Kick-off: milling robot for 500 mm sewers

Our rehabilitation crews have to cut away failed liner and old sealing bands in pipes that nobody can enter. Hired machines are never free when we need them, so we will build our own: a tethered sewer milling robot that drives through the pipe and is worked from a desk in the van. We need twelve a year.

It works in round pipes of 500 mm bore. It must cut anywhere round the wall, up to 10 mm deep, then pull the loosened piece off and hold it. The cutter's carrier and whatever holds the piece must each carry 2 kg at the tip. The operator must see the work and know the depth of cut.

It goes in through a 600 mm manhole cover and is set down in a 1,000 mm chamber. With its tether plugged in it may be 1,000 mm long at most, and it may weigh 60 kg.

The tether is given: 200 m, with two 6 mm² cores, signal pairs and dry air at 0.3 bar. Beside it run two 4 mm hoses, one for water at 2 to 4 bar and one for air at 4 bar. The supply at the robot is 48 V nominal and 530 W. Dragging the full length takes 350 N. We want at least 8 m/min.

Expect sewage and grit; IP68 at 2 m of water. Pipes are ventilated and gas-tested first, so no explosion protection is asked. If the power fails, the robot must come out on its tether with no more than 600 N at the robot.

Crews change wear parts at the roadside and repair the rest in the depot, with ordinary hand tools.

Aim for a build cost of 30,000 euros, with little money in tooling. Our workshop turns, mills, saws, bends, welds and prints plastics; regular suppliers cast, forge, mould, cut gears, harden, grind, plate and make circuit boards.

## Design

**What the pipe and the tether ask**

The tether sets the drive: 350 N at the wheels. Cutting is light by comparison. Worse is a tool that snags while the robot drives, because the wheels' peak thrust then lands on its tip. I size the arms for that. The third case is hoisting, at three times the weight.

**Getting the head near the pipe's axis**

The head turns about an axis 68 mm above the axles. With the wheels straight on the axle ends, 104 mm from the middle, that axis would lie 95 mm below the pipe's. The wall would be 155 mm away at the invert and 345 mm at the crown, and no short feed spans that. Extensions of 90 mm put the wheels high on the wall, 434 mm over all. The head then lies only 17.4 mm low, and the wall is 232.6 to 267.4 mm away.

The high stance also helps grip. The tyres touch where the wall leans 55 degrees, so 52 kg presses on it with up to 510 / cos 55° = 889 N. The tether then asks for a friction of 0.39. The side blocks are brass for the same reason: in aluminium the pair would be 8 kg lighter, and the friction needed 0.47.

**Reaching the wall squarely**

A pivoted arm 280 mm long would have to lean 41 degrees to come in to 210 mm, and the burr would meet the wall askew. A radial slide on a rolling head keeps it within 4 degrees of square, and its travel past the first touch gives the depth of cut. With a stroke of 70 mm the burr runs from 210 to 280 mm: 22 mm clear of the invert, 12.6 mm into the crown.

One arm with exchangeable tools would mean a drive of up to 17 minutes each way for every change. So there are two arms, 60 degrees apart: one with a 30 mm spindle and diamond burr, one with a suction cup. They work in turn.

**One motor for four wheels**

Nothing needs steering in a round pipe, so one gearmotor serves both through axles. Two motors would add a gearhead, brake and driver for nothing, against the cost aim. A 2:1 bevel pair and a 2:1 spur pair drive the front axle; three idlers carry the drive to the rear.

The motor's 6.6 N m times 4, less losses, leaves 22 N m, or 376 N at a tyre radius of 58.5 mm. The peak of 26 N m gives 444 N. That loads the cross pinion's teeth with 26 / 0.030 = 867 N, or 867 / (12 × 1.5 × 0.32) = 150 MPa at the root, and their flanks with 190 × 2.5 × √(867 / (12 × 30) × 1.5) = 900 MPa. Plain steel pits near 600, so the gears are case-hardened steel, good for some 1,500. Gas-tested pipes allow brushed motors, which are simple to drive.

**Turning the head without a slip ring**

Power, video, water and air must reach the head. A rotary joint for all of them is dear and wears in grit. The work needs one full circle and some overlap, so the lines run through a hollow shaft and twist. At 250 degrees each way, a line 9 mm off the axis lengthens by 1.6 mm over 478 mm. A loose stop ring between two pins ends the roll at 512 degrees; a single pin could not allow a full turn.

Two payloads of 2 kg at 280 mm ask 9.5 N m. A 400:1 gearmotor through 22 and 55 teeth gives 42 N m, which leaves plenty for seal drag and a fouled head. There is no room for its 52 mm gearhead between shaft and roof, so it lies in a sealed can above the hood and plugs into the gear case.

**Arms that survive a snag**

Each arm rides on two hardened 12 mm rods, held at one end in a cheek behind the disc. At full stroke a snag of 444 N puts 444 × 276 / 2 = 61 N m into each rod, or 360 MPa, and 430 MPa at the longest setting. Hardened shafting stands that, as its skin yields above 1,000 MPa; soft rods might stay bent. The aluminium tool bar is weakest at its lap screw: 444 × 147.5 / 667 = 98 MPa as bolted, and 135 MPa at its longest setting, against a yield near 240.

Between the rods lies a bought, sealed actuator with a self-locking screw and a potentiometer. A feed screw of our own would need its own housing, seals and sensor. The push is limited to 140 N, because some 170 to 180 N against the invert would lift the front wheels.

**Keeping the sewage out**

Dry air holds the housing at 0.3 bar, above the 0.2 bar of 2 m of water. Each axle end and the head turn in two lip seals, back to back, on ground and hard-chromed 316. Covers close on O-rings. Both hoses run unbroken through the housing over a drip tray, so no joint can leak onto the board.

**Seeing the cut and getting home**

The camera sits inside the V with LEDs beside its lens, and a nozzle rinses its window. When the power goes, a 5 F store at 12 V draws both arms in. That takes about 12 V × 1.6 A × 8 s = 154 J of its 360 J. A separate pair in the tether lifts the travel brake, so the robot can roll out.

**Making twelve a year**

At this number a casting pattern would not pay, since every seal face and bore would be machined anyway. Housings and arms are milled 6061, anodised. The bay's corners have a radius of 8.5 mm, so a long 16 mm cutter can make them. Axles and hollow shaft are turned stainless steel. Only tyres and cup need moulds. The drip tray and loom clamp are printed in nylon, as the tray's sloping gutter would be awkward to mill. Both gearmotors share one flange.

**Putting it together, and repairs**

The axles are pushed through their gears in the open case; idlers, side blocks and the finished drive cartridge follow, then floor plate and board. The hood is built up with roll drive and shaft, and closed. The loom, potted in its plug on the bench, goes through the shaft and is plugged in under the hatch. Arms, tools and wheels come last.

At the roadside, a 3 mm pin and a 17 mm spanner change the burr, two screws free the cup's bar, and one M10 bolt frees a wheel.

In the depot, pressed bearings, bushes and seals would ask for a press, which is no ordinary hand tool. So the depot's kit holds a two-jaw puller, and M10 screws with long nuts, discs and sleeves. With the side blocks off, the jaws reach behind the axle bearings; the bushes let a screw through. Old seals are hooked out, and idler pins are knocked out from outside. Such a pin is the tightest to put back, 0.04 mm over its 10 mm hole, by a screw spread across the bay: 175 MPa × 330 mm² × 0.2 = 11.6 kN, or 23 N m on the screw. Sleeve and guide rods sit tighter still, and are changed together with the shaft and cheeks that hold them.

**Check against the brief**

- All round, 10 mm deep: met in reach, 12.6 mm at the crown, the farthest place. The spray pipe must be slid back by hand for cuts over 6 mm. The 190 W spindle takes light passes; the rate is to be tested.
- Pull off and hold the piece: to be tested on rough, wet wall. The cup reaches the crown with 7 mm to spare.
- 2 kg on each arm: met by the roll drive (9.5 of 42 N m) and the feeds (20 N and the arm's own weight, against 140 N). Whether the cup's grip holds 2 kg is to be tested.
- See the work, know the depth: depth met, by the potentiometer, counted from where the burr touches the wall. The view is missed, as clamp and nose bracket hide much of the burr. Before release, a second camera on the head must show the burr past them, switched onto the first one's cable, as loom and tether have no line to spare. Its place, clear of both arms at every stroke, its sealed housing and the switch have still to be worked out, and the model doesn't have them.
- 600 mm cover: met when hung by the tail eye, since with its arms in the robot fits a 500 mm circle. Tipping it level in the chamber is to be tested.
- 1,000 mm long: met, about 880 mm with the plug.
- 60 kg: met by estimate, 52 kg.
- 350 N: to be tested. The motor gives 376 N at the tyres, which leaves only 26 N for their own rolling resistance, and grip on slime is uncertain. If it falls short, the gearhead needs a higher ratio, for which the speed has room, or the robot needs ballast, within the 8 kg left.
- 8 m/min: met, 11.5 at 48 V and a little under 9.8 at the 41 V that a loaded tether leaves of 54 V at the desk.
- 530 W: met, about 500 W with every drive at its rating: (3.5 + 0.85 + 5.2) A × 48 V + 3.1 A × 12 V, and the converters' losses. At the 14 A peak the full tether leaves some 37 V, or 520 W.
- IP68 at 2 m: to be tested.
- Recovery at 600 N: to be tested. With the brake locked, the tyres skid below that only if friction stays under 0.67. Above it the release pair must do the job, and the gear train's drag with the brake lifted has still to be worked out.
- Hand tools: met for wear parts and covers, with socket keys and spanners; met for pressed bearings, bushes and seals, with the depot kit's puller and screws, at 23 N m or less.
- 30,000 euros: not costed. The single travel motor, twisting lines, bought actuators and lack of castings serve it, but parts, machining and both moulds must be priced before the first order.

One more weak spot: a drawn-in cup that leans fully toward the tool arm clears the invert by 9.8 mm. Its stem is 34 mm long for that: with 38 mm the gap would be only 6 mm, and a still shorter stem would take more of the reach at the crown. For driving, the head must be rolled until the cup points up, where it clears by over 40 mm. A power cut can still leave it low; recovery over debris is to be tested that way.

design.py (build123d, millimetres) builds the pieces and their assembly, and ends with product, the parts list, where each made piece names the folder of its shop programs. Its other words: bodies: what moves as one, the first standing still; joins: how the copies of a body hold; joints: a tree, each at 0 in the pose drawn; after: joints that move first; holds_by: the pair that keeps a setting, or hand, or load; stops: copies that meet at the end of a range; couples: gears, screws, belts and cables; followers: pushed along until they touch; rolls: how it runs on the floor; springs: their two ends; cables: drawn only; order: each copy with the way it comes from, and how far; show: about six seconds of the product at work; comes_out: pulls right out; along: threaded on before the wire is fixed; pushed: stays until it is moved on; yearly: how many are made in a year; spec: the ratings, loads, sizes and flows of such a product; turn: leaves its place by turning; drives: what moves each axis; tools: tool points with their payload; tolerances: datums, sizes and fits that matter, by piece. Part 1 of 4:

FILE: design.py
"""Sewer rehabilitation milling robot: a four-wheeled carriage with a rolling head and two sliding arms."""

import math
from functools import cache

from build123d import *


# Screws and seals. ISO 4762 and ISO 273, by thread: pitch, head, key, clearance hole, counterbore
METRIC = {2: (0.4, 3.8, 1.5, 2.2, 4.4), 3: (0.5, 5.5, 2.5, 3.4, 6), 4: (0.7, 7, 3, 4.5, 8), 5: (0.8, 8.5, 4, 5.5, 9.5), 6: (1, 10, 5, 6.6, 11), 8: (1.25, 13, 6, 9, 15), 10: (1.5, 16, 8, 11, 18)}
SINK = 5.5  # counterbore depth of an M5 head
LEAD = 0.4  # lead-in of seats and spigots
BEARING_FIT = 0.01  # k5 under an inner ring
DOWEL, DOWEL_LENGTH, SHORT_DOWEL = 6, 16, 12  # ISO 2338
DOWEL_TIGHT, DOWEL_FREE = DOWEL - 0.02, DOWEL + 0.02  # reamed P7 and F7
GROOVES = {1.5: (2.1, 1.15), 2: (2.7, 1.55)}  # ISO 3601, by cord: width, depth
KEYS = {4: (2.5, 1.8), 6: (3.5, 2.8)}  # DIN 6885, by width: depth in the shaft, in the hub

# Wheels
WHEEL_R, WHEEL_WIDTH, WHEEL_X = 61, 23, 194
WHEELBASE = 300
TREAD_BLOCKS, TREAD_GAP, TREAD_DEPTH = 20, 2, 1.5  # the gap in degrees
TREAD_ROWS = (((61, 2), (60.9, 5.5), (60, 9)), ((58.5, 10.4), (48, 16), (33, 20.4)))
HUB_RIM, HUB_BOSS, HUB_SOCKET, HUB_WEB = 58, 14, 6, 11.5
HUB_DOME = ((54, 6), (36, 13.6), (HUB_BOSS, 17))
EXTENSION_D, EXTENSION_LENGTH, EXTENSION_SEAM = 28, 90, (85.5, 87)
AXLE_D, JOURNAL_D, AXLE_END, AXLE_CENTRE = 22, 20, 128, 11
AXLE_SQUARE, WHEEL_SQUARE, SQUARE_LENGTH, SQUARE_CORNER = 15, 20, 10, 4.5
CHROME = 0.03  # hard chrome on the ground tracks of all lip seals, left out of the sizes
AXLE_LEAD, SLEEVE_LEAD = (17.6, 2.2), (57.4, 2.4)  # cones that lift the seals' lips: small end, length
DRAW_BOLT, AXLE_THREAD = 90, 16
EXTENSION_SOCKET = AXLE_END - SQUARE_LENGTH - (WHEEL_X - EXTENSION_LENGTH) + 0.5

# Carriage, from the middle of the front axle; y runs to the tail
FRONT, REAR = -49, 450
CASE_X, CASE_BOTTOM = 57, -23
BAY_X, BAY_Y, BAY_CORNER = 45, (-38, 426), 8.5
DECK_X, DECK_UNDER, DECK = 99, 22, 32
BLOCK_WIDTH, BLOCK_Z, BLOCK_SLOPE = 46, (-21, 21.5), (18, 9)
BLOCK_SCREWS, BLOCK_DOWELS, BLOCK_SINK = (-30, 30, 110, 190, 270, 330), (48, 252), 8.5
AXLE_BEARING_X, BEARING_D, BEARING_WIDTH, AXLE_SEAL_D, AXLE_SEAL_WIDTH = 78, 32, 7, 35, 7  # bearing 6804: inner face, seat, width; seals DIN 3760
AXLE_STEPS = ((AXLE_D - 0.02, AXLE_BEARING_X - 0.2), (JOURNAL_D + BEARING_FIT, AXLE_BEARING_X + 7.8), (JOURNAL_D - 0.02 - 2 * CHROME, AXLE_END - SQUARE_LENGTH))  # diameter, end
PLATE_X, PLATE_THICK, PLATE_CHAMFER = 100, 16, 7.5
PLATE_SCREWS = [(x, -30 + 59 * k) for x in (-52.5, 52.5) for k in range(9)]  # each 24 or more from an axle, so that its thread stays blind
HOOD_FRONT, SHOULDER = -50, 64
RIDGE_X, RIDGE, RIDGE_WALL, ROOF = 60, 100, 10, 5
SADDLE, SADDLE_END = 96, 125  # the ridge is lower under the roll gearhead
HOOD_ROOM_X, HOOD_ROOM_Y, WING_ROOF = 83, (-32, 434), 58
BULKHEAD, BULKHEAD_EAR = (270, 294), 10
BULKHEAD_SCREWS, BULKHEAD_DOWELS = [(x, 276.5) for x in (-55, 55)], [(x, 287.5) for x in (-55, 55)]
HOOD_SCREWS = [(x, -40 + 96 * k) for x in (-92.5, 92.5) for k in range(6)]
HOIST_X, HOIST_Y, HOIST_PAD = 46, 101, (36, 12, SADDLE - 22)  # two eyes abreast of the centre of mass; the pads under them: inner edge, half length, underside
HATCH_Y, HATCH_LENGTH, HATCH_THICK, HATCH_OPENING = 380, 116, 8, (80, 88)
HATCH_SCREWS = [(x, y) for x in (-54.5, 54.5) for y in (-51, 0, 51)]
HATCH_SOCKET, HATCH_RELIEF = -28, 28
TAIL_PLATE, TAIL_OPENING, FILL_VALVE = (120, 60, 12), (80, 48), -33
TAIL_SCREWS = [(x, y) for x in (-53, 53) for y in (-22, 22)]
HOSE_GLANDS, HOSE_COUPLING = {"air": (29, -11), "water": (29, 11)}, (60, 32)  # the hoses leave the housing unbroken, and are coupled outside: start, length
BOARD_X, BOARD_ENDS, BOARD_THICK, BOARD_Y, STANDOFF = 78, (-45, 75), 1.6, 353, 6
BOARD_SCREWS = [(x, y) for x in (-52, 52) for y in (-40, 40, 70)]
BOARD_PLUGS = {"supply": (-26, 52), "link": (-33, 68), "spindle": (32, 37), "travel": (38, 0), "roll": (-38, 0), "camera": (-8, 26.5), "cup feed": (3, 67), "tool feed": (-14, 67),
               "release": (33, 21), "store": (68, 27), "leak": (-26, -40)}
SUPPLY_PEGS = [(BOARD_PLUGS["supply"][0] + 3.2, BOARD_PLUGS["supply"][1] + y) for y in (-6.2, 6.2)]  # Molex Mega-Fit
STORE, STORE_AT, STORE_SCREWS = (30, 104, 20), (66, 190), [(-10, -57), (-10, 57)]  # the back-up store lies on the deck, under the right wing
LEAK_SENSOR, LEAK_SENSOR_AT = (14, 24, 3), (-11, 345)  # on the floor of the bay

# Drip tray and loom clamp, behind the hollow shaft
TRAY_WALL, BASIN_X, BASIN_Y, BASIN_FLOOR = 2, 22, (321, 343), 46
TRAY_POSTS, TRAY_POST, TRAY_EAR = [(x, 85) for x in (-26, 26)], 30, (10, 5)
SPOUT_AT, SPOUT_D = (-11, 327), 8  # it drains through the main board into the bay
GUTTER, GUTTER_WIDTH, GUTTER_RIM = ((4, 350, 60), (26, 432, 53)), 20, 64  # the middle of its floor at each end; it drains behind the board
LOOM_CLAMP_X, LOOM_CLAMP_Y, LOOM_CLAMP_THICK, LOOM_GRIP = 25, (341, 351), 7, 0.2
LOOM_SCREWS = [(x, sum(LOOM_CLAMP_Y) / 2) for x in (-20, 20)]
# Each line: its hole in the line seal, its place in the shaft's tail, and its groove in the clamp
LOOM = {"tool feed": (3, (-11, -2), -12.5), "cup feed": (2, (-7, 5), -7.5), "camera": (0, (-2.5, 0), -2.5), "air": (1, (2.5, 8), 2.5), "water": (5, (5, 0), 7.5), "spindle": (4, (7, -10), 12.5)}

# Travel gearing
MODULE, BACKLASH, GEAR_WIDTH, GEAR_X = 1.5, 0.1, 12, 32
AXLE_TEETH, IDLER_TEETH, CROSS_TEETH = 40, 54, 20
GEAR_HUB = (36, 10)
IDLER_STEP = MODULE * IDLER_TEETH
IDLER_Z = math.sqrt((MODULE * (AXLE_TEETH + IDLER_TEETH) / 2) ** 2 - (WHEELBASE / 2 - IDLER_STEP) ** 2)
IDLERS = [WHEELBASE / 2 + k * IDLER_STEP for k in (-1, 0, 1)]
CROSS_RISE = 18  # degrees above the front axle
CROSS_Y, CROSS_Z = (MODULE * (AXLE_TEETH + CROSS_TEETH) / 2 * f(math.radians(CROSS_RISE)) for f in (math.cos, math.sin))
BEVEL_MODULE, BEVEL_TEETH, BEVEL_FACE = 2, (15, 30), 10
BEVEL_PINION_Z, BEVEL_WHEEL_Z, BEVEL_PIN = (30, 52), (12, 26), 21.5  # the hubs, from the apex
BEVEL_BORE, BEVEL_KEYWAY, BEVEL_SET_SCREW = 31.5, 34.5, 39  # the pinion is solid under its teeth: bore and keyway end in the hub
TRAVEL_KEY, ROLL_KEY = 16, 25
CROSS_D, CROSS_SEAT, CROSS_PIN = 15, 27.98, 4.98  # bearings F6902 in N7; a pin ISO 2338 of 5
IDLER_BORE, IDLER_SEAT = 16, 10
MOTOR_X, GEARHEAD_D, MOTOR_CIRCLE, MOTOR_PILOT, MOTOR_SHAFT = 6, 52, 40, 32, 12  # travel and roll have the same flange
DRIVE_X, DRIVE_Y, DRIVE_HALF, DRIVE_CHEEK, DRIVE_WALL, DRIVE_FLANGE = (-28.5, 31.5), (-20, 45), 31, 7, 12, 72  # from the cross shaft
DRIVE_SCREWS, DRIVE_DOWELS = [(52, y) for y in (-13, 12.5, 38)], [(52, y) for y in (-1, 26)]
MOTOR_PLATE = (56, 10)
MOTOR_PLATE_SCREWS, MOTOR_PLATE_DOWELS = [(x, y) for x in (-20, 20) for y in (-25, 25)], [(0, -25), (0, 25)]

# Head roll; stations are measured forward from the front axle
HEAD_Z, HEAD_TURN, ROLL_RANGE = 68, -15, 500
HEAD_TEETH, PINION_TEETH, HEAD_GEAR_WIDTH, PINION_WIDTH = 55, 22, 18, 20
PINION_UP = MODULE * (HEAD_TEETH + PINION_TEETH) / 2
ROLL_BACK, ROLL_MOTOR_FACE, ROLL_FLOOR, ROLL_FRONT = -HOOD_FRONT, 54, 68, 92
ROLL_OUTSIDE, ROLL_SEAL, ROLL_ROOM = (62, 32), (47.2, 26.6), (44.5, 24)  # radii about the head gear and the pinion
ROLL_SCREW_R, ROLL_CASE_ANGLES, NOSE_ANGLES = 55, (22, 158, 202, 338), (0, 38, 142, 180, 235, 305)
ROLL_SPIGOT, ROLL_CASE_SEAL, HEAD_SEAL_D = 48, 50, 80
ROLL_GEARHEAD, ROLL_MOTOR_LENGTH = 92, 196
CAN_D, CAN_BORE, CAN_LENGTH, CAN_WALL = 58, 53, ROLL_GEARHEAD + 10, 10  # round the gearhead; length and front wall from its flange
CAN_MOUTH, CAN_STUB, GLAND_THREAD = (54, 10), 12, 10
LID_D, LID_BORE, LID_FLOOR, CAN_LID = 50, 43, 4, 108  # the lid is a deep cup round motor, brake and encoder
CAN_END = CAN_LENGTH + CAN_LID - ROLL_MOTOR_FACE
CAN_SCREWS = [(x, CAN_END + CAN_STUB / 2) for x in (-54.5, 54.5)]
NOSE_FLANGE, NOSE_LENGTH, NOSE_D, NOSE_SEAL, HEAD_SEAL_WIDTH = 12, 36, 92, 19, 8
THRUST_WASHER, HEAD_GEAR_AT = (62, 76, 3.5), 69.7
SLEEVE_D, SLEEVE_SCREW_R, HEAD_BUSH = 60, 25.5, (68, 20)
SLEEVE_DOWEL = (0, 25)
BUSH_PRESS, BUSH_PLAY = 0.08, 0.13  # pressing closes a bush by 0.05, and swells the sleeve by 0.02
SLEEVE_AT, SLEEVE_END = HEAD_GEAR_AT + HEAD_GEAR_WIDTH, 135
SLEEVE_TRACK = SLEEVE_D - BUSH_PLAY - 2 * CHROME
SHAFT_D, SHAFT_BORE, SHAFT_TUBE, SHAFT_THREAD, SHAFT_FRONT, SHAFT_TAIL = 40, 32, 1.625 * 25.4, 39, 150.5, 326
TAIL_BUSH, NUT, MAGNET_Y = (46, 52, 3), (50, 7), 316
NUT_AT = -(BULKHEAD[1] + TAIL_BUSH[2] + NUT[1])
STOP_R, STOP_ANGLE, STOP_LUG, STOP_RING, STOP_PLAY = 57, 62, 96, (52, 62, 24.4), 0.8  # the plastic ring runs wet, with room for grit
STOP_PIN, STOP_SEAT, DRUM_PIN_LENGTH = 8, 7.97, 24
STOP_SWING = round(180 - STOP_LUG / 2 - math.degrees(math.asin(STOP_PIN / 2 / STOP_R)))  # the head meets its stop at twice this, 6 degrees past the controller's limit
DRUM_D, DRUM_BACK, DRUM_FLOOR, DRUM_FACE, DRUM_WALL = 150, 106, 129, 145, 6
HEAD_BOLTS = [(35.5, -35.5), (35.5, 35.5), (-59, -10.5), (-59, 10.5)]  # a key reaches two through the V and two from the side
HEAD_DOWEL = (-42, 0)
MOUNT_THICK, MOUNT_PILOT, CHEEK_DEPTH, DISC_THICK = 10, 8, 69, 12
DISC_R, NOTCH, NOTCH_APEX, HORN = 81, 30.5, 15, (40, 50)
DISC_FACE = DRUM_FACE + MOUNT_THICK + CHEEK_DEPTH + DISC_THICK
MOUNT_FACE = -CHEEK_DEPTH - DISC_THICK

# Arms: x along the arm from the head's axis, y away from the other arm, z forward from the disc
UPPER, LOWER, HALF_VEE = 1, -1, 30
# In the 500 bore the wall is 232.6 from the head's axis at the invert and 267.4 at the crown; as bolted the burr runs from 210 to 280, the cup's lip from 204.5 to 274.5
STROKE, FEED = 70, {UPPER: 26, LOWER: 0}
ARM_FRONT, BAR_Z, LUG_Z = 55, (20, 40), 1  # lug foot, bar and slide are deep along the pipe, where the wheels push an arm that has snagged
ROOT_Y, ROOT_NOSE, ROOT_SEAM = (54.5, 71.5), (44, 62), 13
ROOT_SCREWS = [(-42, 61), (7, 62), (19, 62), (45, 62)]
LEG_END, LEG_Y, LUG_SCREWS, LUG_SCREW_Z = 13, 44, (-10, 30, 41), (LUG_Z + BAR_Z[0]) / 2  # the slide's leg and underside make the corner that seats its lug
CHEEK_X, CHEEK_Y, CHEEK_BLOCK_X, CHEEK_BLOCK_Y = (-34, 42), (58.5, 68.5), (-26, 4), 23.5
DISC_SCREWS, CHEEK_SCREWS = [(-24, 63.5), (-11, 47), (31, 63.5)], [(-22, 63.5), (-4, 47), (22, 63.5)]
DISC_DOWEL, DISC_DOWEL_LENGTH, CHEEK_DOWELS = (-8, 62), 24, [(-19, 47), (10, 63.5)]  # the disc's dowel stands in cheek and root plate
GUIDE_Y, GUIDE_ZS, GUIDE_D, GUIDE_SEAT, GUIDE_LENGTH = 33, (-69, -24), 12, 11.97, 180  # two hardened rods behind each arm, pressed into the cheek
GUIDE_BUSH, GUIDE_PLAY, WIPER = (14, 15), 0.08, (18, 4)  # outside, length
ACTUATOR_X, ACTUATOR_Z, ACTUATOR_SIDE, ACTUATOR_LENGTH, ACTUATOR_MOTOR = -39, sum(GUIDE_ZS) / 2, 20, 35 + STROKE, 70
ACTUATOR_SCREWS, ACTUATOR_SOCKET, ACTUATOR_NUT = (21, 60), (15, 0), (16, 26)  # from its rear face
LUG_X, LUG_BARREL, LUG_YOKE, LUG_NECK, LUG_FOOT = (6, 80), 22, 68, (43, 62), (-28, 55)
LUG_RELIEF = 26  # from here its foot falls away from the cup bar's tail
LUG_HEEL_SCREW = (-21, 37)  # from behind, it ties the heel to the slide
SLIDE_Y, SLIDE_ROOT, SLIDE_HEEL, SLIDE_SHOULDER = (30, 54), {UPPER: -49, LOWER: -56}, -32, (48, 60)
UPPER_SLIDE_END, LOWER_SLIDE_END = (124, 43.5), (68, 46)
SLIDE_CORNER = 8.1  # inside corners, for the long cutter that their depth asks
SLIDE_SCREW, LAP_SCREW, BLANK_SCREW = (20, 38), (62.5, 36), (-1, 37.5)
HEEL_SCREW, HEEL_THREAD, BLANK_SINK = (4.5, 46), (10.5, 38), 3.2  # M3, from the slide's root
BLANK_SCREWS = {side: [(SLIDE_ROOT[side] + HEEL_SCREW[0], HEEL_SCREW[1])] + [BLANK_SCREW] * (side == LOWER) for side in FEED}
SETTING_SINK = 3.5
HOLE_PITCH = 11
UPPER_BAR_X, UPPER_BAR_Y, UPPER_HOLES = (87, 156), (27, 41), [(49 + HOLE_PITCH * k, 35.5) for k in range(10)]
UPPER_BAR_TAIL = 43
CUP_SETTING_SCREWS = UPPER_HOLES[3:6:2]
LOWER_BAR_END, LOWER_BAR_NOSE, LOWER_BAR_Y, LOWER_HOLES = 181, 9, (30.5, 48.5), [(86.5 + HOLE_PITCH * k, 38) for k in range(7)]

# Cup: cup and burr work in turn, and the controller holds roll and travel while the cup is on the wall
STEM_Y, STEM_Z, STEM_D, STEM_BORE, STEM_LENGTH, BALL_D = 15, BAR_Z[0] + 6, 11, 4, 34, 16  # a drawn-in cup that leans fully clears the invert by 9.8
STEM_SPIGOT, STEM_THREAD = (10, 16.5), (6, 7)  # the spigot runs through the eye, and the hose fitting draws it onto its shoulder
EYE_X, EYE_D, HOLDER_THICK = (130, 147), 14, 11
CUP_TILT, CUP_SWIVEL = 9.5, 12
CUP_OUTSIDE = ((25, -1.5), (37, 3), (45.5, 12), (51, 23.5))
CUP_INSIDE = ((24, 3.8), (34, 7), (42, 14.5), (48, 23.5))
CAP_THREAD, CUP_NUT_AT, CUP_NUT_HEIGHT, CUP_NUT_DEPTH, CUP_NUT_FLATS = 22, 3, 9.5, 6.1, 5.5
CAP_END = CUP_NUT_AT + CUP_NUT_DEPTH  # the nut stops here, with the cup squeezed by 15% and the O-ring on the ball by 20%

# Tool
TOOL_Z, SPINDLE_D, SPINDLE_LENGTH, SPINDLE_END, SPIGOT_D = 14, 30, 79, 120, 14
CUTTER = (19, 18)
CUTTER_PILOT, CUTTER_THREAD, CUTTER_FLATS = (9, 4), (8, 12), (17, 4)  # a ground pilot H5/h4 centres the burr, and its thread draws it onto the collar; size, end
ROTOR_D, ROTOR_COLLAR, ROTOR_TAIL = 10, (13, 6.5), 20
SPINDLE_BEARING, SPINDLE_RACE, SPINDLE_BEARINGS = (19, 5), 13, (21, 102)  # the spindle's own two bearings 6800: outside and width, where their rings part, their places in motor and nose
LOCK_HOLE, LOCK_AT = 3.1, SPINDLE_END - 3.8  # a pin of 3, put through nose bracket and collar from behind, holds the rotor while the burr is changed
SPINDLE_SOCKET, PLUG_OUTLET, POWER_PLUG, SIGNAL_PLUG = (3, 8), 8, 9, 8  # the plugs by their coupling threads
CLAMP_X, CLAMP_FLATS, CLAMP_FACET, CLAMP_BACK, CLAMP_SCREW_Z = (72, 110), 45, 20, -12, -6
CLAMP_SCREWS, PINCH_SCREW, CLAMP_SLIT = (78, 104), 91, 1.5
CARRIER_Y, CARRIER_FLOOR, CARRIER_PAD = 29.5, 2, (128, 148)
CARRIER_SHELF, CARRIER_FRONT, PAD_FRONT = BAR_Z[0] - 12, 24, 30
BRACKET_X, BRACKET_Y, BRACKET_SCREWS = (182, 191), (-11, 26.5), [(164.5, 18), (186, 21)]
BRACKET_BLANK = (12.5, 19)
BRACKET_RELIEF = 8  # its rear corner is cut away, out of the camera's line to the burr
SPRAY_Y, SPRAY_Z, SPRAY_VALVE = -18, 4, 47
SPRAY_PORT, SPRAY_BARB = 82, (14, 0, 3)  # a low elbow, beside the camera's line to the burr
SPRAY_SOCKET, SPRAY_SETTING = 8, 7  # the pipe slides back in its gland, from cuts 6 deep to cuts 13 deep
SPRAY_PIPE = (4, 1, 28, 20, 20, 20)  # tube, wall, first leg, bend toward the burr's rim, its radius, second leg

# Camera and lines: x along the middle of the V
CAMERA, BEZEL, CAMERA_AT, CAMERA_LEAN = (38, 53, 46), 5, (79.5, -28), 30
LENS_Y, WINDOW, MODULE_SEAT, CAMERA_ROOM, CAMERA_SOCKET = 2, (34, 2), 14.8, 36, 29
WINDOW_AT = GROOVES[1.5][1]  # it lies in the bezel, on its O-ring, so that lens and LEDs stand close under the face
BEZEL_SCREWS = [(x, y) for x in (-14, 14) for y in (-21.5, 21.5)]
BEZEL_BLANKS, BEZEL_SPOT = [(x, -13.5) for x in (-13, 13)], (0, 23)
WASH_Y, WASH_JET = -21, 2.2  # the nozzle beside the window, and the height of its jet
CAMERA_SCREWS, CAMERA_SEAL = [(-4.5, -6), (-4.5, 6)], 19  # one O-ring lies round both screws
LAMP_BOARD, LAMP_SCREWS, LAMP_LEAD, MODULE_BODY = (29, 12, 1), [(-11, 0), (11, 0)], (0, -14), 12
FOOT_X, FOOT_D, FOOT_POST, FOOT_SCREWS = 49, 34, 28, [(-8, 0), (4, 0)]
LINE_GUARD_X, LINE_GUARD_WIDTH, LINE_GUARD_HEIGHT, LINE_GUARD_SCREWS = (-12, 21, 30), 36, 36, [(26, -11), (26, 11)]
LINE_D, LINE_CIRCLE, CAMERA_SOCKET_HEIGHT = 4, 9, 4
LINE_SEAL, LINE_SEAL_FLANGE, LINE_SEAL_GROOVE = (33, 13), (38, 2), 8  # the loom is potted in this plug, whose flange the mounting plate shuts in
LINE_POTTING = (26, 9)  # the well for the resin
LINE_SEAL_KEY = (28, 8, 2.4)  # its square keys it in that plate: flats, corner, height
LINE_ANGLES = range(30, 360, 60)
COIL_D = 18
COIL_PATHS = {UPPER: ((-14, 19.5, 12), (17, 16, 17), (50, 11.5, 22), (85, 10.5, 25), (116, 14, STEM_Z)), LOWER: ((-12, 16, 8), (3, 13.5, 12), (20, 15, 16), (42, 19, 20), (62, 19.5, 20))}
COIL_TURNS, COIL_ROOT = {UPPER: 23, LOWER: 14}, (-30, 20.5, -DISC_THICK)
LINE_WEB, LINE_SLOT = (-31, 4), 2.6  # the notch keeps a web with two keyholes that grip the coils' tails
FITTING_LENGTH, HOSE_INSERT, EJECTOR_VENT = 29, 10, 11

X, Y, Z = Vector(1, 0, 0), Vector(0, 1, 0), Vector(0, 0, 1)
UP, DOWN = (Align.CENTER, Align.CENTER, Align.MIN), (Align.CENTER, Align.CENTER, Align.MAX)
CUT = Mode.SUBTRACT
SIDES, DIAGONALS, SIXTHS = (0, 180), range(45, 360, 90), range(0, 360, 60)


# Places


def polar(radius, angles, centre=(0, 0)):
    return [(centre[0] + radius * math.cos(math.radians(a)), centre[1] + radius * math.sin(math.radians(a))) for a in angles]


def seats(points, normal):
    """Places whose z points out of the work."""
    return [Location(Plane(p, z_dir=normal)) for p in points]


def on_top(points, z):
    return seats([(x, y, z) for x, y in points], Z)


def beneath(points, z):
    return seats([(x, y, z) for x, y in points], -Z)


def handed(points, side):
    return [(p[0], side * p[1], *p[2:]) for p in points]


def both_arms(points):
    """Points of an arm, for both arms, in the head's frame."""
    return [tuple(Vector(x, side * y).rotate(Axis.Z, side * HALF_VEE))[:2] for side in (UPPER, LOWER) for x, y in points]


def meshing(turn, teeth, mate_teeth, toward):
    """The turn of a gear that meshes with one at this turn; toward is the direction from that one to it."""
    return toward + 180 + 180 / mate_teeth + (toward - turn) * teeth / mate_teeth


KEY_TURN = -90
IDLER_RISE = math.degrees(math.atan2(IDLER_Z, IDLERS[0]))
IDLER_TURNS = [meshing(KEY_TURN, AXLE_TEETH, IDLER_TEETH, IDLER_RISE)]
for _ in IDLERS[1:]:
    IDLER_TURNS.append(meshing(IDLER_TURNS[-1], IDLER_TEETH, IDLER_TEETH, 0))
REAR_TURN = KEY_TURN + math.remainder(meshing(IDLER_TURNS[-1], IDLER_TEETH, AXLE_TEETH, -IDLER_RISE) - KEY_TURN, 360 / AXLE_TEETH)
CROSS_TURN = meshing(KEY_TURN, AXLE_TEETH, CROSS_TEETH, CROSS_RISE) % (360 / CROSS_TEETH)
PINION_TURN = meshing(HEAD_TURN, HEAD_TEETH, PINION_TEETH, 90)

FLIP = Rot(180, 0, 0)
ACROSS = Location(Plane.YZ)  # z to the right
FORWARD = Location(Plane.XZ)  # z toward the head
# The wheels run high on the wall of a round pipe, and the tool arm hangs below them into its invert
CAR = Pos(0, 0, -Vector(LOWER_BAR_END - LOWER_BAR_NOSE + FEED[LOWER], -LOWER_BAR_Y[1]).rotate(Axis.Z, HEAD_TURN - HALF_VEE).Y - HEAD_Z)
AXLES = [CAR * ACROSS * Rot(0, 0, KEY_TURN), CAR * Pos(0, WHEELBASE, 0) * ACROSS * Rot(0, 0, REAR_TURN)]
AXLE_ENDS = [axle * turn for axle in AXLES for turn in (FLIP, Location())]  # front left, front right, rear left, rear right
BLOCKS = [CAR * Pos(-CASE_X, WHEELBASE, 0) * Rot(0, 0, 180) * ACROSS, CAR * Pos(CASE_X, 0, 0) * ACROSS]
IDLER_SEATS = [CAR * Pos(-GEAR_X - GEAR_WIDTH, y, IDLER_Z) * ACROSS * Rot(0, 0, turn) for y, turn in zip(IDLERS, IDLER_TURNS)]
DRIVE = CAR * Pos(0, CROSS_Y, CROSS_Z)
CROSS = DRIVE * ACROSS * Rot(0, 0, CROSS_TURN)
APEX = DRIVE * Pos(MOTOR_X, 0, 0)
MOTOR = APEX * Pos(0, DRIVE_Y[1] + MOTOR_PLATE[1], 0) * FORWARD
BEVEL_PINION = APEX * Rot(-90, 0, 0) * Rot(0, 0, 4 * 360 / BEVEL_TEETH[0])
HATCH = CAR * Pos(0, HATCH_Y, RIDGE)
TAIL = CAR * Pos(0, REAR, HEAD_Z) * Rot(-90, 0, 0)
MAIN_BOARD = CAR * Pos(0, BOARD_Y, DECK + STANDOFF)
ROLL = CAR * Pos(0, 0, HEAD_Z) * FORWARD
ROLL_MOTOR = ROLL * Pos(0, PINION_UP, ROLL_MOTOR_FACE)
CAN = ROLL_MOTOR * FLIP
PINION = ROLL * Pos(0, PINION_UP, 0) * Rot(0, 0, PINION_TURN)
HEAD = ROLL * Rot(0, 0, HEAD_TURN)
FACE = HEAD * Pos(0, 0, DISC_FACE)
ARM = {side: FACE * Rot(0, 0, side * HALF_VEE) for side in FEED}
SLIDE = {side: ARM[side] * Pos(FEED[side], 0, 0) for side in FEED}
ACTUATORS = {side: ARM[side] * Pos(ACTUATOR_X, side * GUIDE_Y, ACTUATOR_Z) * ACROSS * Rot(0, 0, 90 - 90 * side) for side in FEED}
ACTUATOR_PLUGS = {side: ARM[side] * Location(Plane((ACTUATOR_X, side * (GUIDE_Y + ACTUATOR_SOCKET[0]), ACTUATOR_Z), (0, -3 * side, -4), -X)) for side in FEED}
STEM = SLIDE[UPPER] * Pos(EYE_X[1], STEM_Y, STEM_Z) * ACROSS
CUP = STEM * Pos(0, 0, STEM_LENGTH) * Rot(0, CUP_TILT, 0)
SPINDLE = SLIDE[LOWER] * Pos(CLAMP_X[0], 0, TOOL_Z) * ACROSS
SPRAY = SLIDE[LOWER] * Pos(CLAMP_X[1], -SPRAY_Y, SPRAY_Z) * ACROSS * Rot(0, 0, math.degrees(math.atan2(SPRAY_Z - TOOL_Z, -SPRAY_Y)))
SPRAY_ELBOW = SLIDE[LOWER] * Location(Plane((SPRAY_PORT, -SPRAY_Y, CLAMP_BACK), (1, -1, 0), -Z))
LENS = Pos(CAMERA_AT[0], 0, CAMERA_AT[1]) * Rot(0, CAMERA_LEAN, 0) * Pos(0, 0, -BEZEL)  # the housing's mouth, from the disc's face
CAMERA_MODULE = FACE * LENS * Pos(0, LENS_Y, -MODULE_SEAT)
CAMERA_PORT = FACE * LENS * Location(Plane((0, CAMERA[1] / 2, -CAMERA_SOCKET), (-2, 0, -1), Y))
CAMERA_PLUG = CAMERA_PORT * Pos(0, 0, CAMERA_SOCKET_HEIGHT)
WASH_TEE = FACE * LENS * Location(Plane((0, -CAMERA[1] / 2, -CAMERA_SOCKET), (2, 0, 1), -Y))
WASH_NOZZLE = FACE * LENS * Pos(0, WASH_Y, BEZEL)


# Features, added to the piece that is being built


def slab(xs, ys, zs, radius=0, mode=Mode.ADD):
    with BuildSketch(Plane.XY.offset(zs[0])) as outline:
        with Locations((sum(xs) / 2, sum(ys) / 2)):
            RectangleRounded(xs[1] - xs[0], ys[1] - ys[0], radius) if radius else Rectangle(xs[1] - xs[0], ys[1] - ys[0])
    extrude(outline.sketch, zs[1] - zs[0], dir=Z, mode=mode)


def either(half):
    return -half, half


def prism(corners, span, plane=Plane.XY, mode=Mode.ADD):
    """An extruded polygon; a third number rounds that corner."""
    with BuildSketch(plane.offset(span[0])) as outline:
        Polygon(*[c[:2] for c in corners], align=None)
        for x, y, radius in (c for c in corners if len(c) == 3):
            fillet(outline.vertices().sort_by_distance((x, y, 0))[0], radius)
    extrude(outline.sketch, span[1] - span[0], dir=plane.z_dir, mode=mode)


def half_section(points):
    """A face in the XZ plane through (radius, z) points; a pair of points is an arc through the first to the second."""
    with BuildSketch(Plane.XZ) as section:
        with BuildLine():
            last = points[0]
            for step in (*points[1:], points[0]):
                if isinstance(step[0], tuple):
                    ThreePointArc(last, *step)
                    last = step[1]
                elif math.dist(last, step) > 1e-6:
                    Line(last, step)
                    last = step
        make_face()
    return section.sketch


def turned(*points, mode=Mode.ADD):
    revolve(half_section(points), Axis.Z, mode=mode)


def tube(bore, outside, zs, edge=LEAD):
    """A ring with its four edges chamfered."""
    a, b, (low, high) = bore / 2, outside / 2, zs
    turned((a + edge, low), (b - edge, low), (b, low + edge), (b, high - edge), (b - edge, high), (a + edge, high), (a, high - edge), (a, low + edge))


def hexagon(flats, zs, mode=Mode.ADD):
    with BuildSketch(Plane.XY.offset(zs[0])) as outline:
        RegularPolygon(flats / 2, 6, major_radius=False)
    extrude(outline.sketch, zs[1] - zs[0], mode=mode)


def holes(places, *points):
    """Holes of this (radius, depth) profile."""
    with BuildPart() as tool:
        turned((0, 0), *[(r, -depth) for r, depth in points], (0, -points[-1][1]))
    with Locations(*places):
        add(tool.part, mode=CUT)


def drill_point(d, depth):
    return (d / 2, depth), (0, depth + d / 2 * math.tan(math.radians(20)))


def drill(places, d, depth):
    holes(places, (d / 2, 0), (d / 2, depth))


def bore(places, d, depth):
    holes(places, (d / 2 + LEAD, 0), (d / 2, LEAD), (d / 2, depth))


def dowel_holes(places, d=DOWEL_TIGHT, depth=DOWEL_LENGTH / 2 + 0.5):
    core = round(d - 0.2, 1)
    holes(places, (d / 2 + LEAD, 0), (d / 2, LEAD), (d / 2, depth), (core / 2, depth), *drill_point(core, depth + 0.7))


def tap(places, size, depth):
    """Blind threads, with the core hole 1.6 pitches deeper."""
    core = round(size - METRIC[size][0] + 0.01, 1)
    holes(places, (size / 2, 0), (size / 2, depth), (core / 2, depth), *drill_point(core, depth + 1.6 * METRIC[size][0]))


def water_way(places, depth):
    """A drilled passage with an M5 port."""
    holes(places, (2.5, 0), (2.5, 6), (2.1, 6), *drill_point(4.2, depth))


def screw_holes(places, size, depth, sink=0, across=None):
    clear, head = METRIC[size][3] / 2, (across or METRIC[size][4]) / 2
    holes(places, *([(head, 0), (head, sink)] if sink else []), (clear, sink), (clear, depth))


def rounded_track(xs, ys, radius):
    with BuildSketch() as track:
        with Locations((sum(xs) / 2, sum(ys) / 2)):
            RectangleRounded(xs[1] - xs[0], ys[1] - ys[0], radius)
    return track.sketch


def pear(large, small):
    """The outline round the head gear and its pinion."""
    lean = math.degrees(math.asin((large - small) / PINION_UP))
    with BuildSketch() as outline:
        with BuildLine():
            lower = ThreePointArc(*polar(large, (180 - lean, 270, lean)))
            upper = ThreePointArc(*polar(small, (lean, 90, 180 - lean), (0, PINION_UP)))
            Line(lower @ 1, upper @ 0)
            Line(upper @ 1, lower @ 0)
        make_face()
    return outline.sketch


# The middle lines of the cover seals, grown by g
def bottom_track(g=0):
    return rounded_track(either(BAY_X + 2.8 + g), (BAY_Y[0] - 3 - g, BAY_Y[1] + 3 + g), 11 + g)


def deck_track(g=0):
    return rounded_track(either(HOOD_ROOM_X + 3 + g), (HOOD_ROOM_Y[0] - 11 - g, HOOD_ROOM_Y[1] + 8 + g), 14 + g)


def hatch_track(g=0):
    return rounded_track(either(HATCH_OPENING[0] / 2 + 5 + g), either(HATCH_OPENING[1] / 2 + 5 + g), 14 + g)


def tail_track(g=0):
    return rounded_track(either(TAIL_OPENING[0] / 2 + 3 + g), either(TAIL_OPENING[1] / 2 + 2.6 + g), 22 + g)


def nose_track(g=0):
    return pear(ROLL_SEAL[0] + g, ROLL_SEAL[1] + g)


def camera_track(g=0):
    with BuildSketch() as track:
        with Locations((CAMERA_SCREWS[0][0], 0)):
            Circle((CAMERA_SEAL + 1.5) / 2 + g)
    return track.sketch


def seal_groove(track, cord, z, way=-1):
    wide, deep = GROOVES[cord]
    extrude(Pos(0, 0, z) * (track(wide / 2) - track(-wide / 2)), deep, dir=Z * way, mode=CUT)


def ring_groove(inside, cord):
    """For a round O-ring in the face z = 0, cut upward."""
    (wide, deep), r = GROOVES[cord], (inside + cord) / 2
    turned((r - wide / 2, 0), (r + wide / 2, 0), (r + wide / 2, deep), (r - wide / 2, deep), mode=CUT)


def piston_groove(d, cord, z):
    """For an O-ring that seals in a bore of d, from z upward."""
    wide, deep = GROOVES[cord]
    turned((d / 2, z), (d / 2 - deep, z), (d / 2 - deep, z + wide), (d / 2, z + wide), mode=CUT)


def half_tooth(module, teeth, radius, backlash):
    """Half the angle that an involute tooth of 20 degrees spans at this radius."""
    pitch = module * teeth / 2
    base = pitch * math.cos(math.radians(20))
    involute = lambda r: math.tan(math.acos(base / max(r, base))) - math.acos(base / max(r, base))
    return math.degrees((math.pi * module / 2 - backlash) / (2 * pitch) + involute(pitch) - involute(radius))


def tip_radius(teeth):
    return MODULE * (teeth + 2) / 2


def tooth_gaps(teeth, zs):
    """Cuts the gaps of a spur gear that has a tooth on +x."""
    root, tip = MODULE * (teeth - 2.5) / 2, tip_radius(teeth) + 0.2
    start = max(root, MODULE * teeth / 2 * math.cos(math.radians(20)))
    flank = lambda r, way: polar(r, [180 / teeth + way * (180 / teeth - half_tooth(MODULE, teeth, r, BACKLASH))])[0]
    with BuildSketch() as gap:
        with BuildLine():
            for way in (-1, 1):
                ThreePointArc(*[flank(r, way) for r in (start, MODULE * teeth / 2, tip)])
                if start > root:
                    Line(flank(root, way), flank(start, way))
            Line(flank(root, -1), flank(root, 1))
            Line(flank(tip, -1), flank(tip, 1))
        make_face()
    with BuildSketch(Plane.XY.offset(zs[0])) as gaps:
        with PolarLocations(0, teeth):
            add(gap.sketch)
    extrude(gaps.sketch, zs[1] - zs[0], dir=Z, mode=CUT)


def bevel_teeth(teeth, mate):
    """Straight bevel teeth, apex at the origin, a gap on +x."""
    cone = math.atan2(teeth, mate)
    sin, cos, reach = math.sin(cone), math.cos(cone), BEVEL_MODULE * math.hypot(teeth, mate) / 2
    heel = lambda h: (reach * sin + h * cos, reach * cos - h * sin)  # h above the pitch cone
    toe = lambda h: tuple(v * (1 - BEVEL_FACE / reach) for v in heel(h))
    heights = [BEVEL_MODULE * k for k in (-1.25, -0.5, 0, 0.5, 1)]
    flank = [(heel(h)[0] / heel(h)[1], half_tooth(BEVEL_MODULE, teeth / cos, heel(h)[0] / cos, 1.5 * BACKLASH) / cos) for h in heights]
    tooth = [(slope, -a) for slope, a in flank] + flank[::-1]
    rims = [Wire.make_polygon([(*polar(slope * z, [a + (k + 0.5) * 360 / teeth])[0], z) for k in range(teeth) for slope, a in tooth]) for z in (toe(4)[1], heel(-4)[1])]
    add(Solid.make_loft(rims, ruled=True))
    turned((0, toe(-3)[1]), toe(-3), toe(3), heel(3), heel(-3), (0, heel(-3)[1]), mode=Mode.INTERSECT)


def hub_keyway(d, width, zs):
    slab((0, d / 2 + KEYS[width][1]), either(width / 2), zs, mode=CUT)


def shaft_keyway(d, width, length, z):
    with BuildSketch(Plane.YZ.offset(d / 2 - KEYS[width][0])) as slot:
        with Locations((0, z)):
            SlotOverall(length, width, rotation=90)
    extrude(slot.sketch, width, dir=X, mode=CUT)


def key_seat(d, width, z):
    return Pos(d / 2 - KEYS[width][0], 0, z) * Rot(0, 90, 0)


def drive_square(size, zs, play=0, mode=Mode.ADD):
    slab(either((size + play) / 2), either((size + play) / 2), zs, SQUARE_CORNER + play / 2, mode)


def for_side(part, side):
    if side == LOWER:
        mirror(part, about=Plane.XZ, mode=Mode.REPLACE)


# Carriage


def make_case():
    with BuildPart() as case:
        slab(either(CASE_X), (FRONT, REAR), (CASE_BOTTOM, DECK))
        slab(either(DECK_X), (FRONT, REAR), (DECK_UNDER, DECK), 3)
        slab(either(BAY_X), BAY_Y, (CASE_BOTTOM, DECK), BAY_CORNER, CUT)
        seal_groove(deck_track, 2, DECK)
        drill(on_top(HOOD_SCREWS, DECK), 5, DECK - DECK_UNDER)
        tap(beneath(PLATE_SCREWS, CASE_BOTTOM), 4, 11)
        tap(on_top([(x, CROSS_Y + y) for x, y in DRIVE_SCREWS], DECK), 5, 13.5)
        dowel_holes(on_top([(x, CROSS_Y + y) for x, y in DRIVE_DOWELS], DECK))
        tap(on_top([(x, BOARD_Y + y) for x, y in BOARD_SCREWS], DECK), 3, 7)
        tap(on_top([(STORE_AT[0] + x, STORE_AT[1] + y) for x, y in STORE_SCREWS], DECK), 3, 6.5)
        for side in (-1, 1):
            wall = lambda ys: seats([(side * CASE_X, y, 0) for y in ys], X * side)
            drill(wall((0, WHEELBASE)), 29, CASE_X - BAY_X)  # passes the axle with its keys
            tap(wall(BLOCK_SCREWS), 5, 8.8)
            dowel_holes(wall(BLOCK_DOWELS))
        bore(seats([(-CASE_X, y, IDLER_Z) for y in IDLERS], -X), IDLER_SEAT, CASE_X - BAY_X)
        tap(seats([(0, REAR, 0)], Y), 10, 19)  # DIN 580 M10
    return case.part


def make_bottom_plate():
    with BuildPart() as plate:
        slab(either(PLATE_X), (FRONT, REAR), (-PLATE_THICK, 0))
        chamfer(plate.edges().filter_by(Axis.Y).group_by(Axis.Z)[0], PLATE_CHAMFER)
        slab((-BAY_X, 1 - GEAR_X), (-30, WHEELBASE + 30), (-10, 0), 6, CUT)  # grease troughs under the gears
        slab((GEAR_X - 1, BAY_X), (-30, 30), (-10, 0), 6, CUT)
        seal_groove(bottom_track, 2, 0)
        tap(on_top([LEAK_SENSOR_AT], 0), 3, 6.5)
        screw_holes(beneath(PLATE_SCREWS, -PLATE_THICK), 4, PLATE_THICK, SINK)
    return plate.part


def make_side_block():
    (low, high), (run, rise), back = BLOCK_Z, BLOCK_SLOPE, WHEELBASE - FRONT
    axles = [(0, 0), (WHEELBASE, 0)]
    with BuildPart() as block:
        prism([(FRONT, high), (FRONT, low + rise), (FRONT + run, low), (back - run, low), (back, low + rise), (back, high)], (0, BLOCK_WIDTH))
        bore(beneath(axles, 0), BEARING_D, AXLE_BEARING_X + BEARING_WIDTH - CASE_X)
        bore(on_top(axles, BLOCK_WIDTH), AXLE_SEAL_D, 2 * AXLE_SEAL_WIDTH + 1)  # two seals DIN 3760 20 x 35 x 7
        drill(beneath(axles, 0), 29, BLOCK_WIDTH)
        with BuildSketch():  # O-rings 35 x 1.5
            with Locations(*axles):
                Circle((36.5 + GROOVES[1.5][0]) / 2)
                Circle((36.5 - GROOVES[1.5][0]) / 2, mode=CUT)
        extrude(amount=GROOVES[1.5][1], mode=CUT)
        screw_holes(on_top([(y, 0) for y in BLOCK_SCREWS], BLOCK_WIDTH), 5, BLOCK_WIDTH, BLOCK_SINK)
        dowel_holes(beneath([(y, 0) for y in BLOCK_DOWELS], 0), DOWEL_FREE)
    return block.part


def make_hood():
    wall, (pad, half, under) = RIDGE_X - RIDGE_WALL, HOIST_PAD
    flank = [(wall, HOOD_ROOM_Y[0], 10), (wall, HOIST_Y - half, 10), (pad, HOIST_Y - half), (pad, HOIST_Y + half), (wall, HOIST_Y + half, 10), (wall, HOOD_ROOM_Y[1], 10)]
    with BuildPart() as hood:
        slab(either(DECK_X), (HOOD_FRONT, REAR), (DECK, SHOULDER), 3)
        slab(either(RIDGE_X), (HOOD_FRONT, REAR), (SHOULDER, RIDGE))
        slab(either(HOOD_ROOM_X), HOOD_ROOM_Y, (DECK, WING_ROOF), 10, CUT)
        slab(either(wall), HOOD_ROOM_Y, (WING_ROOF, under), 10, CUT)
        prism(flank + [(-x, *rest) for x, *rest in flank[::-1]], (under, SADDLE - ROOF), mode=CUT)
        slab(either(wall), (SADDLE_END + ROOF, HOOD_ROOM_Y[1]), (SADDLE - ROOF, RIDGE - ROOF), 10, CUT)
        slab(either(RIDGE_X), (HOOD_FRONT, SADDLE_END), (SADDLE, RIDGE), mode=CUT)
        tap(on_top([(x, HOIST_Y) for x in either(HOIST_X)], SADDLE), 8, 15)  # DIN 580 M8
        slab(either(HATCH_OPENING[0] / 2), [HATCH_Y + v for v in either(HATCH_OPENING[1] / 2)], (RIDGE - ROOF, RIDGE), 10, CUT)
        with BuildSketch(Plane.XZ.offset(-REAR)):
            with Locations((0, HEAD_Z)):
                SlotOverall(*TAIL_OPENING)
        extrude(amount=REAR - HOOD_ROOM_Y[1], mode=CUT)
        front = seats([(0, HOOD_FRONT, HEAD_Z)], -Y)
        bore(front, ROLL_SPIGOT, 5)
        drill(front, 43, HOOD_ROOM_Y[0] - HOOD_FRONT)
        tap(beneath(BULKHEAD_SCREWS, WING_ROOF), 5, 11)
        dowel_holes(beneath(BULKHEAD_DOWELS, WING_ROOF))
        tap(seats([(x, HOOD_FRONT, HEAD_Z + z) for x, z in polar(ROLL_SCREW_R, ROLL_CASE_ANGLES)], -Y), 6, 12)
        tap(seats([(x, REAR, HEAD_Z + z) for x, z in TAIL_SCREWS], Y), 5, 10)
        tap(on_top([(x, HATCH_Y + y) for x, y in HATCH_SCREWS] + CAN_SCREWS, RIDGE), 5, 10)
        screw_holes(on_top(HOOD_SCREWS, SHOULDER), 5, SHOULDER - DECK, SINK)
    return hood.part


def make_bulkhead():
    under = WING_ROOF - BULKHEAD_EAR
    half = [(32, DECK + 6, 4), (32, under, 5), (62, under), (62, WING_ROOF), (32, WING_ROOF, 8.5), (32, RIDGE - ROOF - 0.5, 6)]
    with BuildPart() as bulkhead:
        prism(half + [(-x, *rest) for x, *rest in half[::-1]], (-BULKHEAD[1], -BULKHEAD[0]), Plane.XZ)
        bore(seats([(0, BULKHEAD[1], HEAD_Z)], Y), TAIL_BUSH[0], BULKHEAD[1] - BULKHEAD[0])
        screw_holes(beneath(BULKHEAD_SCREWS, under), 5, BULKHEAD_EAR)
        bore(beneath(BULKHEAD_DOWELS, under), DOWEL_FREE, BULKHEAD_EAR)
        tap(tray_seats(), 4, 9.5)
    return bulkhead.part


def tray_seats(behind=0):
    return seats([(x, BULKHEAD[1] + behind, z) for x, z in TRAY_POSTS], Y)


def loom_grooves():
    bore(seats([(x, LOOM_CLAMP_Y[0], HEAD_Z) for _, _, x in LOOM.values()], -Y), LINE_D - LOOM_GRIP, LOOM_CLAMP_Y[1] - LOOM_CLAMP_Y[0])


def make_drip_tray():
    """A basin under the shaft's mouth, the bed of the loom clamp, and a gutter under the hoses: what leaks from them passes the board."""
    wall, (near, far), (ear, ear_thick), posts = TRAY_WALL, BASIN_Y, TRAY_EAR, BULKHEAD[1] + TRAY_POST
    with BuildPart() as tray:
        for x, y, floor in GUTTER:
            with BuildSketch(Plane.XZ.offset(-y)):
                with Locations((x, GUTTER_RIM)):
                    Rectangle(GUTTER_WIDTH, GUTTER_RIM - floor + wall, align=(Align.CENTER, Align.MAX))
                    Rectangle(GUTTER_WIDTH - 2 * wall, GUTTER_RIM - floor, align=(Align.CENTER, Align.MAX), mode=CUT)
        loft(ruled=True)
        slab(either(LOOM_CLAMP_X), LOOM_CLAMP_Y, (GUTTER[0][2] - 2 * wall, HEAD_Z), 2)
        slab(either(BASIN_X), BASIN_Y, (BASIN_FLOOR - wall, HEAD_Z), 2)
        for x, z in TRAY_POSTS:
            with BuildSketch(Plane.XZ.offset(-posts)):
                with Locations((x, z + ear / 2)):
                    RectangleRounded(ear + 2, 30, 4, align=(Align.CENTER, Align.MAX))
            extrude(amount=-ear_thick)
        slab(either(BASIN_X - wall), (near + wall, far - wall), (BASIN_FLOOR, HEAD_Z), mode=CUT)
        drill(seats([(0, near, HEAD_Z)], -Y), SHAFT_BORE + 6, wall)  # round the shaft's tail
        with Locations((*SPOUT_AT, BASIN_FLOOR - wall)):
            Cylinder(SPOUT_D / 2, BASIN_FLOOR - wall - DECK, align=DOWN)
        drill(on_top([SPOUT_AT], BASIN_FLOOR), SPOUT_D - 2.5, BASIN_FLOOR - DECK)
        screw_holes(tray_seats(TRAY_POST + ear_thick), 4, ear_thick)
        drill(on_top(LOOM_SCREWS, HEAD_Z), 4, 7.5)  # heat-set inserts M3 x 6
        loom_grooves()
    return tray.part


def make_loom_clamp():
    with BuildPart() as clamp:
        slab(either(LOOM_CLAMP_X), LOOM_CLAMP_Y, (HEAD_Z, HEAD_Z + LOOM_CLAMP_THICK), 2)
        screw_holes(on_top(LOOM_SCREWS, HEAD_Z + LOOM_CLAMP_THICK), 3, LOOM_CLAMP_THICK)
        loom_grooves()
    return clamp.part


def make_hatch():
    with BuildPart() as hatch:
        slab(either(RIDGE_X), either(HATCH_LENGTH / 2), (0, HATCH_THICK), 6)
        seal_groove(hatch_track, 2, 0, 1)
        screw_holes(on_top(HATCH_SCREWS, HATCH_THICK), 5, HATCH_THICK)
        drill(on_top([(0, HATCH_SOCKET)], HATCH_THICK), 16, HATCH_THICK)  # M16 x 1.5, for the M12 socket
        drill(on_top([(0, HATCH_RELIEF)], HATCH_THICK), 10, HATCH_THICK)  # M10 x 1
    return hatch.part

def make_tail_plate():
    wide, high, thick = TAIL_PLATE
    with BuildPart() as plate:
        slab(either(wide / 2), either(high / 2), (0, thick), 6)
        seal_groove(tail_track, 2, 0, 1)
        screw_holes(on_top(TAIL_SCREWS, thick), 5, thick)
        drill(on_top([(0, 0)], thick), 32, thick)  # M32 x 1.5
        drill(on_top([(FILL_VALVE, 0)], thick), 10, thick)  # M10 x 1
        drill(on_top(HOSE_GLANDS.values(), thick), 8, thick)
    return plate.part


# Travel


def axle_blank(stock=0):
    (middle, shoulder), (seat, seat_end), (spigot, square) = ((d / 2, end) for d, end in AXLE_STEPS)
    half = [(middle + stock, shoulder - LEAD - stock), (middle - LEAD, shoulder), (seat + stock, shoulder), (seat + stock, seat_end), (spigot + stock, seat_end),
            (spigot + stock, square - AXLE_LEAD[1] - 2 * stock), (AXLE_LEAD[0] / 2, square), (AXLE_LEAD[0] / 2, AXLE_END), (0, AXLE_END)]
    with BuildPart() as blank:
        turned(*[(r, -z) for r, z in half[::-1]], *half)
    return blank.part


def make_axle():
    with BuildPart() as axle:
        add(axle_blank())
        for way in (-1, 1):
            end = sorted((way * AXLE_END, way * (AXLE_END - SQUARE_LENGTH)))
            slab(either(AXLE_D), either(AXLE_D), end, mode=CUT)
            drive_square(AXLE_SQUARE, end, -0.1)
            tap(seats([(0, 0, way * AXLE_END)], Z * way), 10, AXLE_THREAD)
            holes(seats([(0, 0, way * AXLE_END)], Z * way), (AXLE_CENTRE / 2, 0), (AXLE_CENTRE / 2 - 1, math.sqrt(3)))  # 60 degree centre, DIN 332 D
            shaft_keyway(AXLE_D, 6, 20, way * (GEAR_X + 1))
    return axle.part


def extension_blank():
    r, (near, far) = EXTENSION_D / 2, EXTENSION_SEAM
    with BuildPart() as blank:
        turned((0, 0), (r - 0.5, 0), (r, 0.5), (r, near), (r - 0.4, near), (r - 0.4, far), (r, far), (r, EXTENSION_LENGTH + HUB_SOCKET - 0.5), (0, EXTENSION_LENGTH + HUB_SOCKET - 0.5))
        bore(beneath([(0, 0)], 0), JOURNAL_D, EXTENSION_SOCKET)
        drill(beneath([(0, 0)], 0), METRIC[10][3], EXTENSION_LENGTH + HUB_SOCKET)
    return blank.part


def make_extension():
    with BuildPart() as extension:
        add(extension_blank())
        split(bisect_by=Plane.XY.offset(EXTENSION_LENGTH), keep=Keep.BOTTOM)
        drive_square(WHEEL_SQUARE, (EXTENSION_LENGTH, EXTENSION_LENGTH + HUB_SOCKET - 0.5), -0.1)
        drive_square(AXLE_SQUARE, (0, AXLE_END - WHEEL_X + EXTENSION_LENGTH), mode=CUT)
        drill(beneath([(0, 0)], 0), METRIC[10][3], EXTENSION_LENGTH + HUB_SOCKET)
    return extension.part


def wheel_hub_blank():
    with BuildPart() as blank:
        turned((0, 0), (HUB_RIM - 0.5, 0), (HUB_RIM, 0.5), (HUB_RIM, 2), (HUB_DOME[0][0], 2), HUB_DOME[0], HUB_DOME[1:], (HUB_BOSS, WHEEL_WIDTH - 0.5), (HUB_BOSS - 0.5, WHEEL_WIDTH), (0, WHEEL_WIDTH))
        screw_holes(on_top([(0, 0)], WHEEL_WIDTH), 10, WHEEL_WIDTH, WHEEL_WIDTH - HUB_WEB)
    return blank.part


def make_wheel_hub():
    with BuildPart() as hub:
        add(wheel_hub_blank())
        drive_square(WHEEL_SQUARE, (0, HUB_SOCKET), mode=CUT)
    return hub.part


def make_tyre():
    floor, crown = WHEEL_R - TREAD_DEPTH, TREAD_ROWS[-1][-1]
    with BuildPart() as blocks:
        for first, middle, last in TREAD_ROWS:
            inner = [(r - 3, max(z - 3, 2)) for r, z in (last, first)]
            revolve(half_section([first, (middle, last), *inner]).rotate(Axis.Z, TREAD_GAP / 2 - 180 / TREAD_BLOCKS), Axis.Z, 360 / TREAD_BLOCKS - TREAD_GAP)
    with BuildPart() as tyre:
        turned((HUB_DOME[0][0], 2), HUB_DOME[0], HUB_DOME[1:], (HUB_BOSS, WHEEL_WIDTH - 0.5), ((24, 21.9), (crown[0] + 1, crown[1])), (crown[0] + 1, crown[1] - TREAD_DEPTH), ((48, 14.4), (floor, 7.5)), (floor, 2))
        with PolarLocations(0, TREAD_BLOCKS):
            add(blocks.part)
    return tyre.part


def axle_gear_blank(stock=0):
    r, hub, long = AXLE_D / 2 - stock, GEAR_HUB[0] / 2, GEAR_WIDTH + GEAR_HUB[1]
    with BuildPart() as blank:
        turned((r, LEAD + stock), (AXLE_D / 2 + LEAD, 0), (tip_radius(AXLE_TEETH), 0), (tip_radius(AXLE_TEETH), GEAR_WIDTH), (hub, GEAR_WIDTH), (hub, long - 0.5), (hub - 0.5, long), (AXLE_D / 2 + LEAD, long), (r, long - LEAD - stock))
    return blank.part


def make_axle_gear():
    with BuildPart() as gear:
        add(axle_gear_blank())
        tooth_gaps(AXLE_TEETH, (0, GEAR_WIDTH))
        hub_keyway(AXLE_D, 6, (0, GEAR_WIDTH + GEAR_HUB[1]))
        drill(seats([(-GEAR_HUB[0] / 2, 0, GEAR_WIDTH + GEAR_HUB[1] / 2)], -X), 5, GEAR_HUB[0] / 2)
    return gear.part


def plain_gear_blank(teeth, d, width, stock=0):
    with BuildPart() as blank:
        turned((d / 2 - stock, LEAD + stock), (d / 2 + LEAD, 0), (tip_radius(teeth), 0), (tip_radius(teeth), width), (d / 2 + LEAD, width), (d / 2 - stock, width - LEAD - stock))
    return blank.part


def make_idler():
    with BuildPart() as idler:
        add(plain_gear_blank(IDLER_TEETH, IDLER_BORE, GEAR_WIDTH))
        tooth_gaps(IDLER_TEETH, (0, GEAR_WIDTH))
    return idler.part


def make_idler_pin():
    wall, head = GEAR_X + GEAR_WIDTH - BAY_X, GEAR_WIDTH + 0.3
    with BuildPart() as pin:  # 0.04 tight in the case, where it is set in sealing compound; 0.04 free in the bush
        turned((0, wall - 11.5), (4.7, wall - 11.5), (5.02, wall - 10.5), (5.02, wall), (5.68, wall), (5.98, wall + 0.3), (5.98, head), (9, head), (9, head + 1.5), (8.5, head + 2), (0, head + 2))
    return pin.part


def make_drive_block():
    with BuildPart() as block:
        slab(DRIVE_X, DRIVE_Y, either(DRIVE_HALF))
        slab((DRIVE_X[1], DRIVE_FLANGE), DRIVE_Y, (DECK - CROSS_Z, DRIVE_HALF))
        slab((DRIVE_X[0] + DRIVE_CHEEK, DRIVE_X[1] - DRIVE_CHEEK), (DRIVE_Y[0] - 10, DRIVE_Y[1] - DRIVE_WALL), either(DRIVE_HALF), 8.5, CUT)
        bore(seats([(DRIVE_X[0], 0, 0)], -X), CROSS_SEAT, DRIVE_X[1] - DRIVE_X[0])
        back = lambda points: seats([(MOTOR_X + x, DRIVE_Y[1], z) for x, z in points], Y)
        drill(back([(0, 0)]), 36, DRIVE_WALL + 4)
        bore(back(MOTOR_PLATE_DOWELS), DOWEL_TIGHT, DRIVE_WALL)
        drill(back(MOTOR_PLATE_SCREWS[:2]), 5, DRIVE_WALL + 4)
        tap(back(MOTOR_PLATE_SCREWS[2:]), 5, DRIVE_WALL)
        screw_holes(on_top(DRIVE_SCREWS, DRIVE_HALF), 5, DRIVE_HALF)
        bore(on_top(DRIVE_DOWELS, DRIVE_HALF), DOWEL_FREE, DRIVE_HALF)
    return block.part


def make_motor_plate():
    wide, thick = MOTOR_PLATE
    with BuildPart() as plate:
        slab(either(wide / 2), either(DRIVE_HALF), (0, thick), 5)
        bore(beneath([(0, 0)], 0), MOTOR_PILOT, 2.5)
        drill(beneath([(0, 0)], 0), 26, thick)
        screw_holes(on_top(polar(MOTOR_CIRCLE / 2, DIAGONALS), thick), 5, thick, SINK)
        screw_holes(on_top(MOTOR_PLATE_SCREWS, thick), 5, thick)
        bore(beneath(MOTOR_PLATE_DOWELS, 0), DOWEL_FREE, thick)
    return plate.part


def cross_shaft_blank(stock=0):
    r = (CROSS_D + BEARING_FIT) / 2 + stock
    with BuildPart() as blank:
        turned((0, DRIVE_X[0]), (7, DRIVE_X[0]), (r, DRIVE_X[0] + 0.5 + stock), (r, GEAR_X), (tip_radius(CROSS_TEETH), GEAR_X), (tip_radius(CROSS_TEETH), GEAR_X + GEAR_WIDTH), (0, GEAR_X + GEAR_WIDTH))
    return blank.part


def make_cross_shaft():
    with BuildPart() as shaft:
        add(cross_shaft_blank())
        tooth_gaps(CROSS_TEETH, (GEAR_X, GEAR_X + GEAR_WIDTH))
        with Locations(Pos(0, 0, MOTOR_X - BEVEL_PIN) * Rot(0, 0, -CROSS_TURN) * Rot(90, 0, 0)):
            Hole(CROSS_PIN / 2)
    return shaft.part


def make_ring(bore_d, outside, length, edge=LEAD):
    with BuildPart() as ring:
        tube(bore_d, outside, (0, length), edge)
    return ring.part


def make_bevel_spacer():
    return make_ring(15.2, 19, DRIVE_X[1] - DRIVE_CHEEK - 1.5 - (MOTOR_X - BEVEL_WHEEL_Z[0]) - 0.2, 0.3)
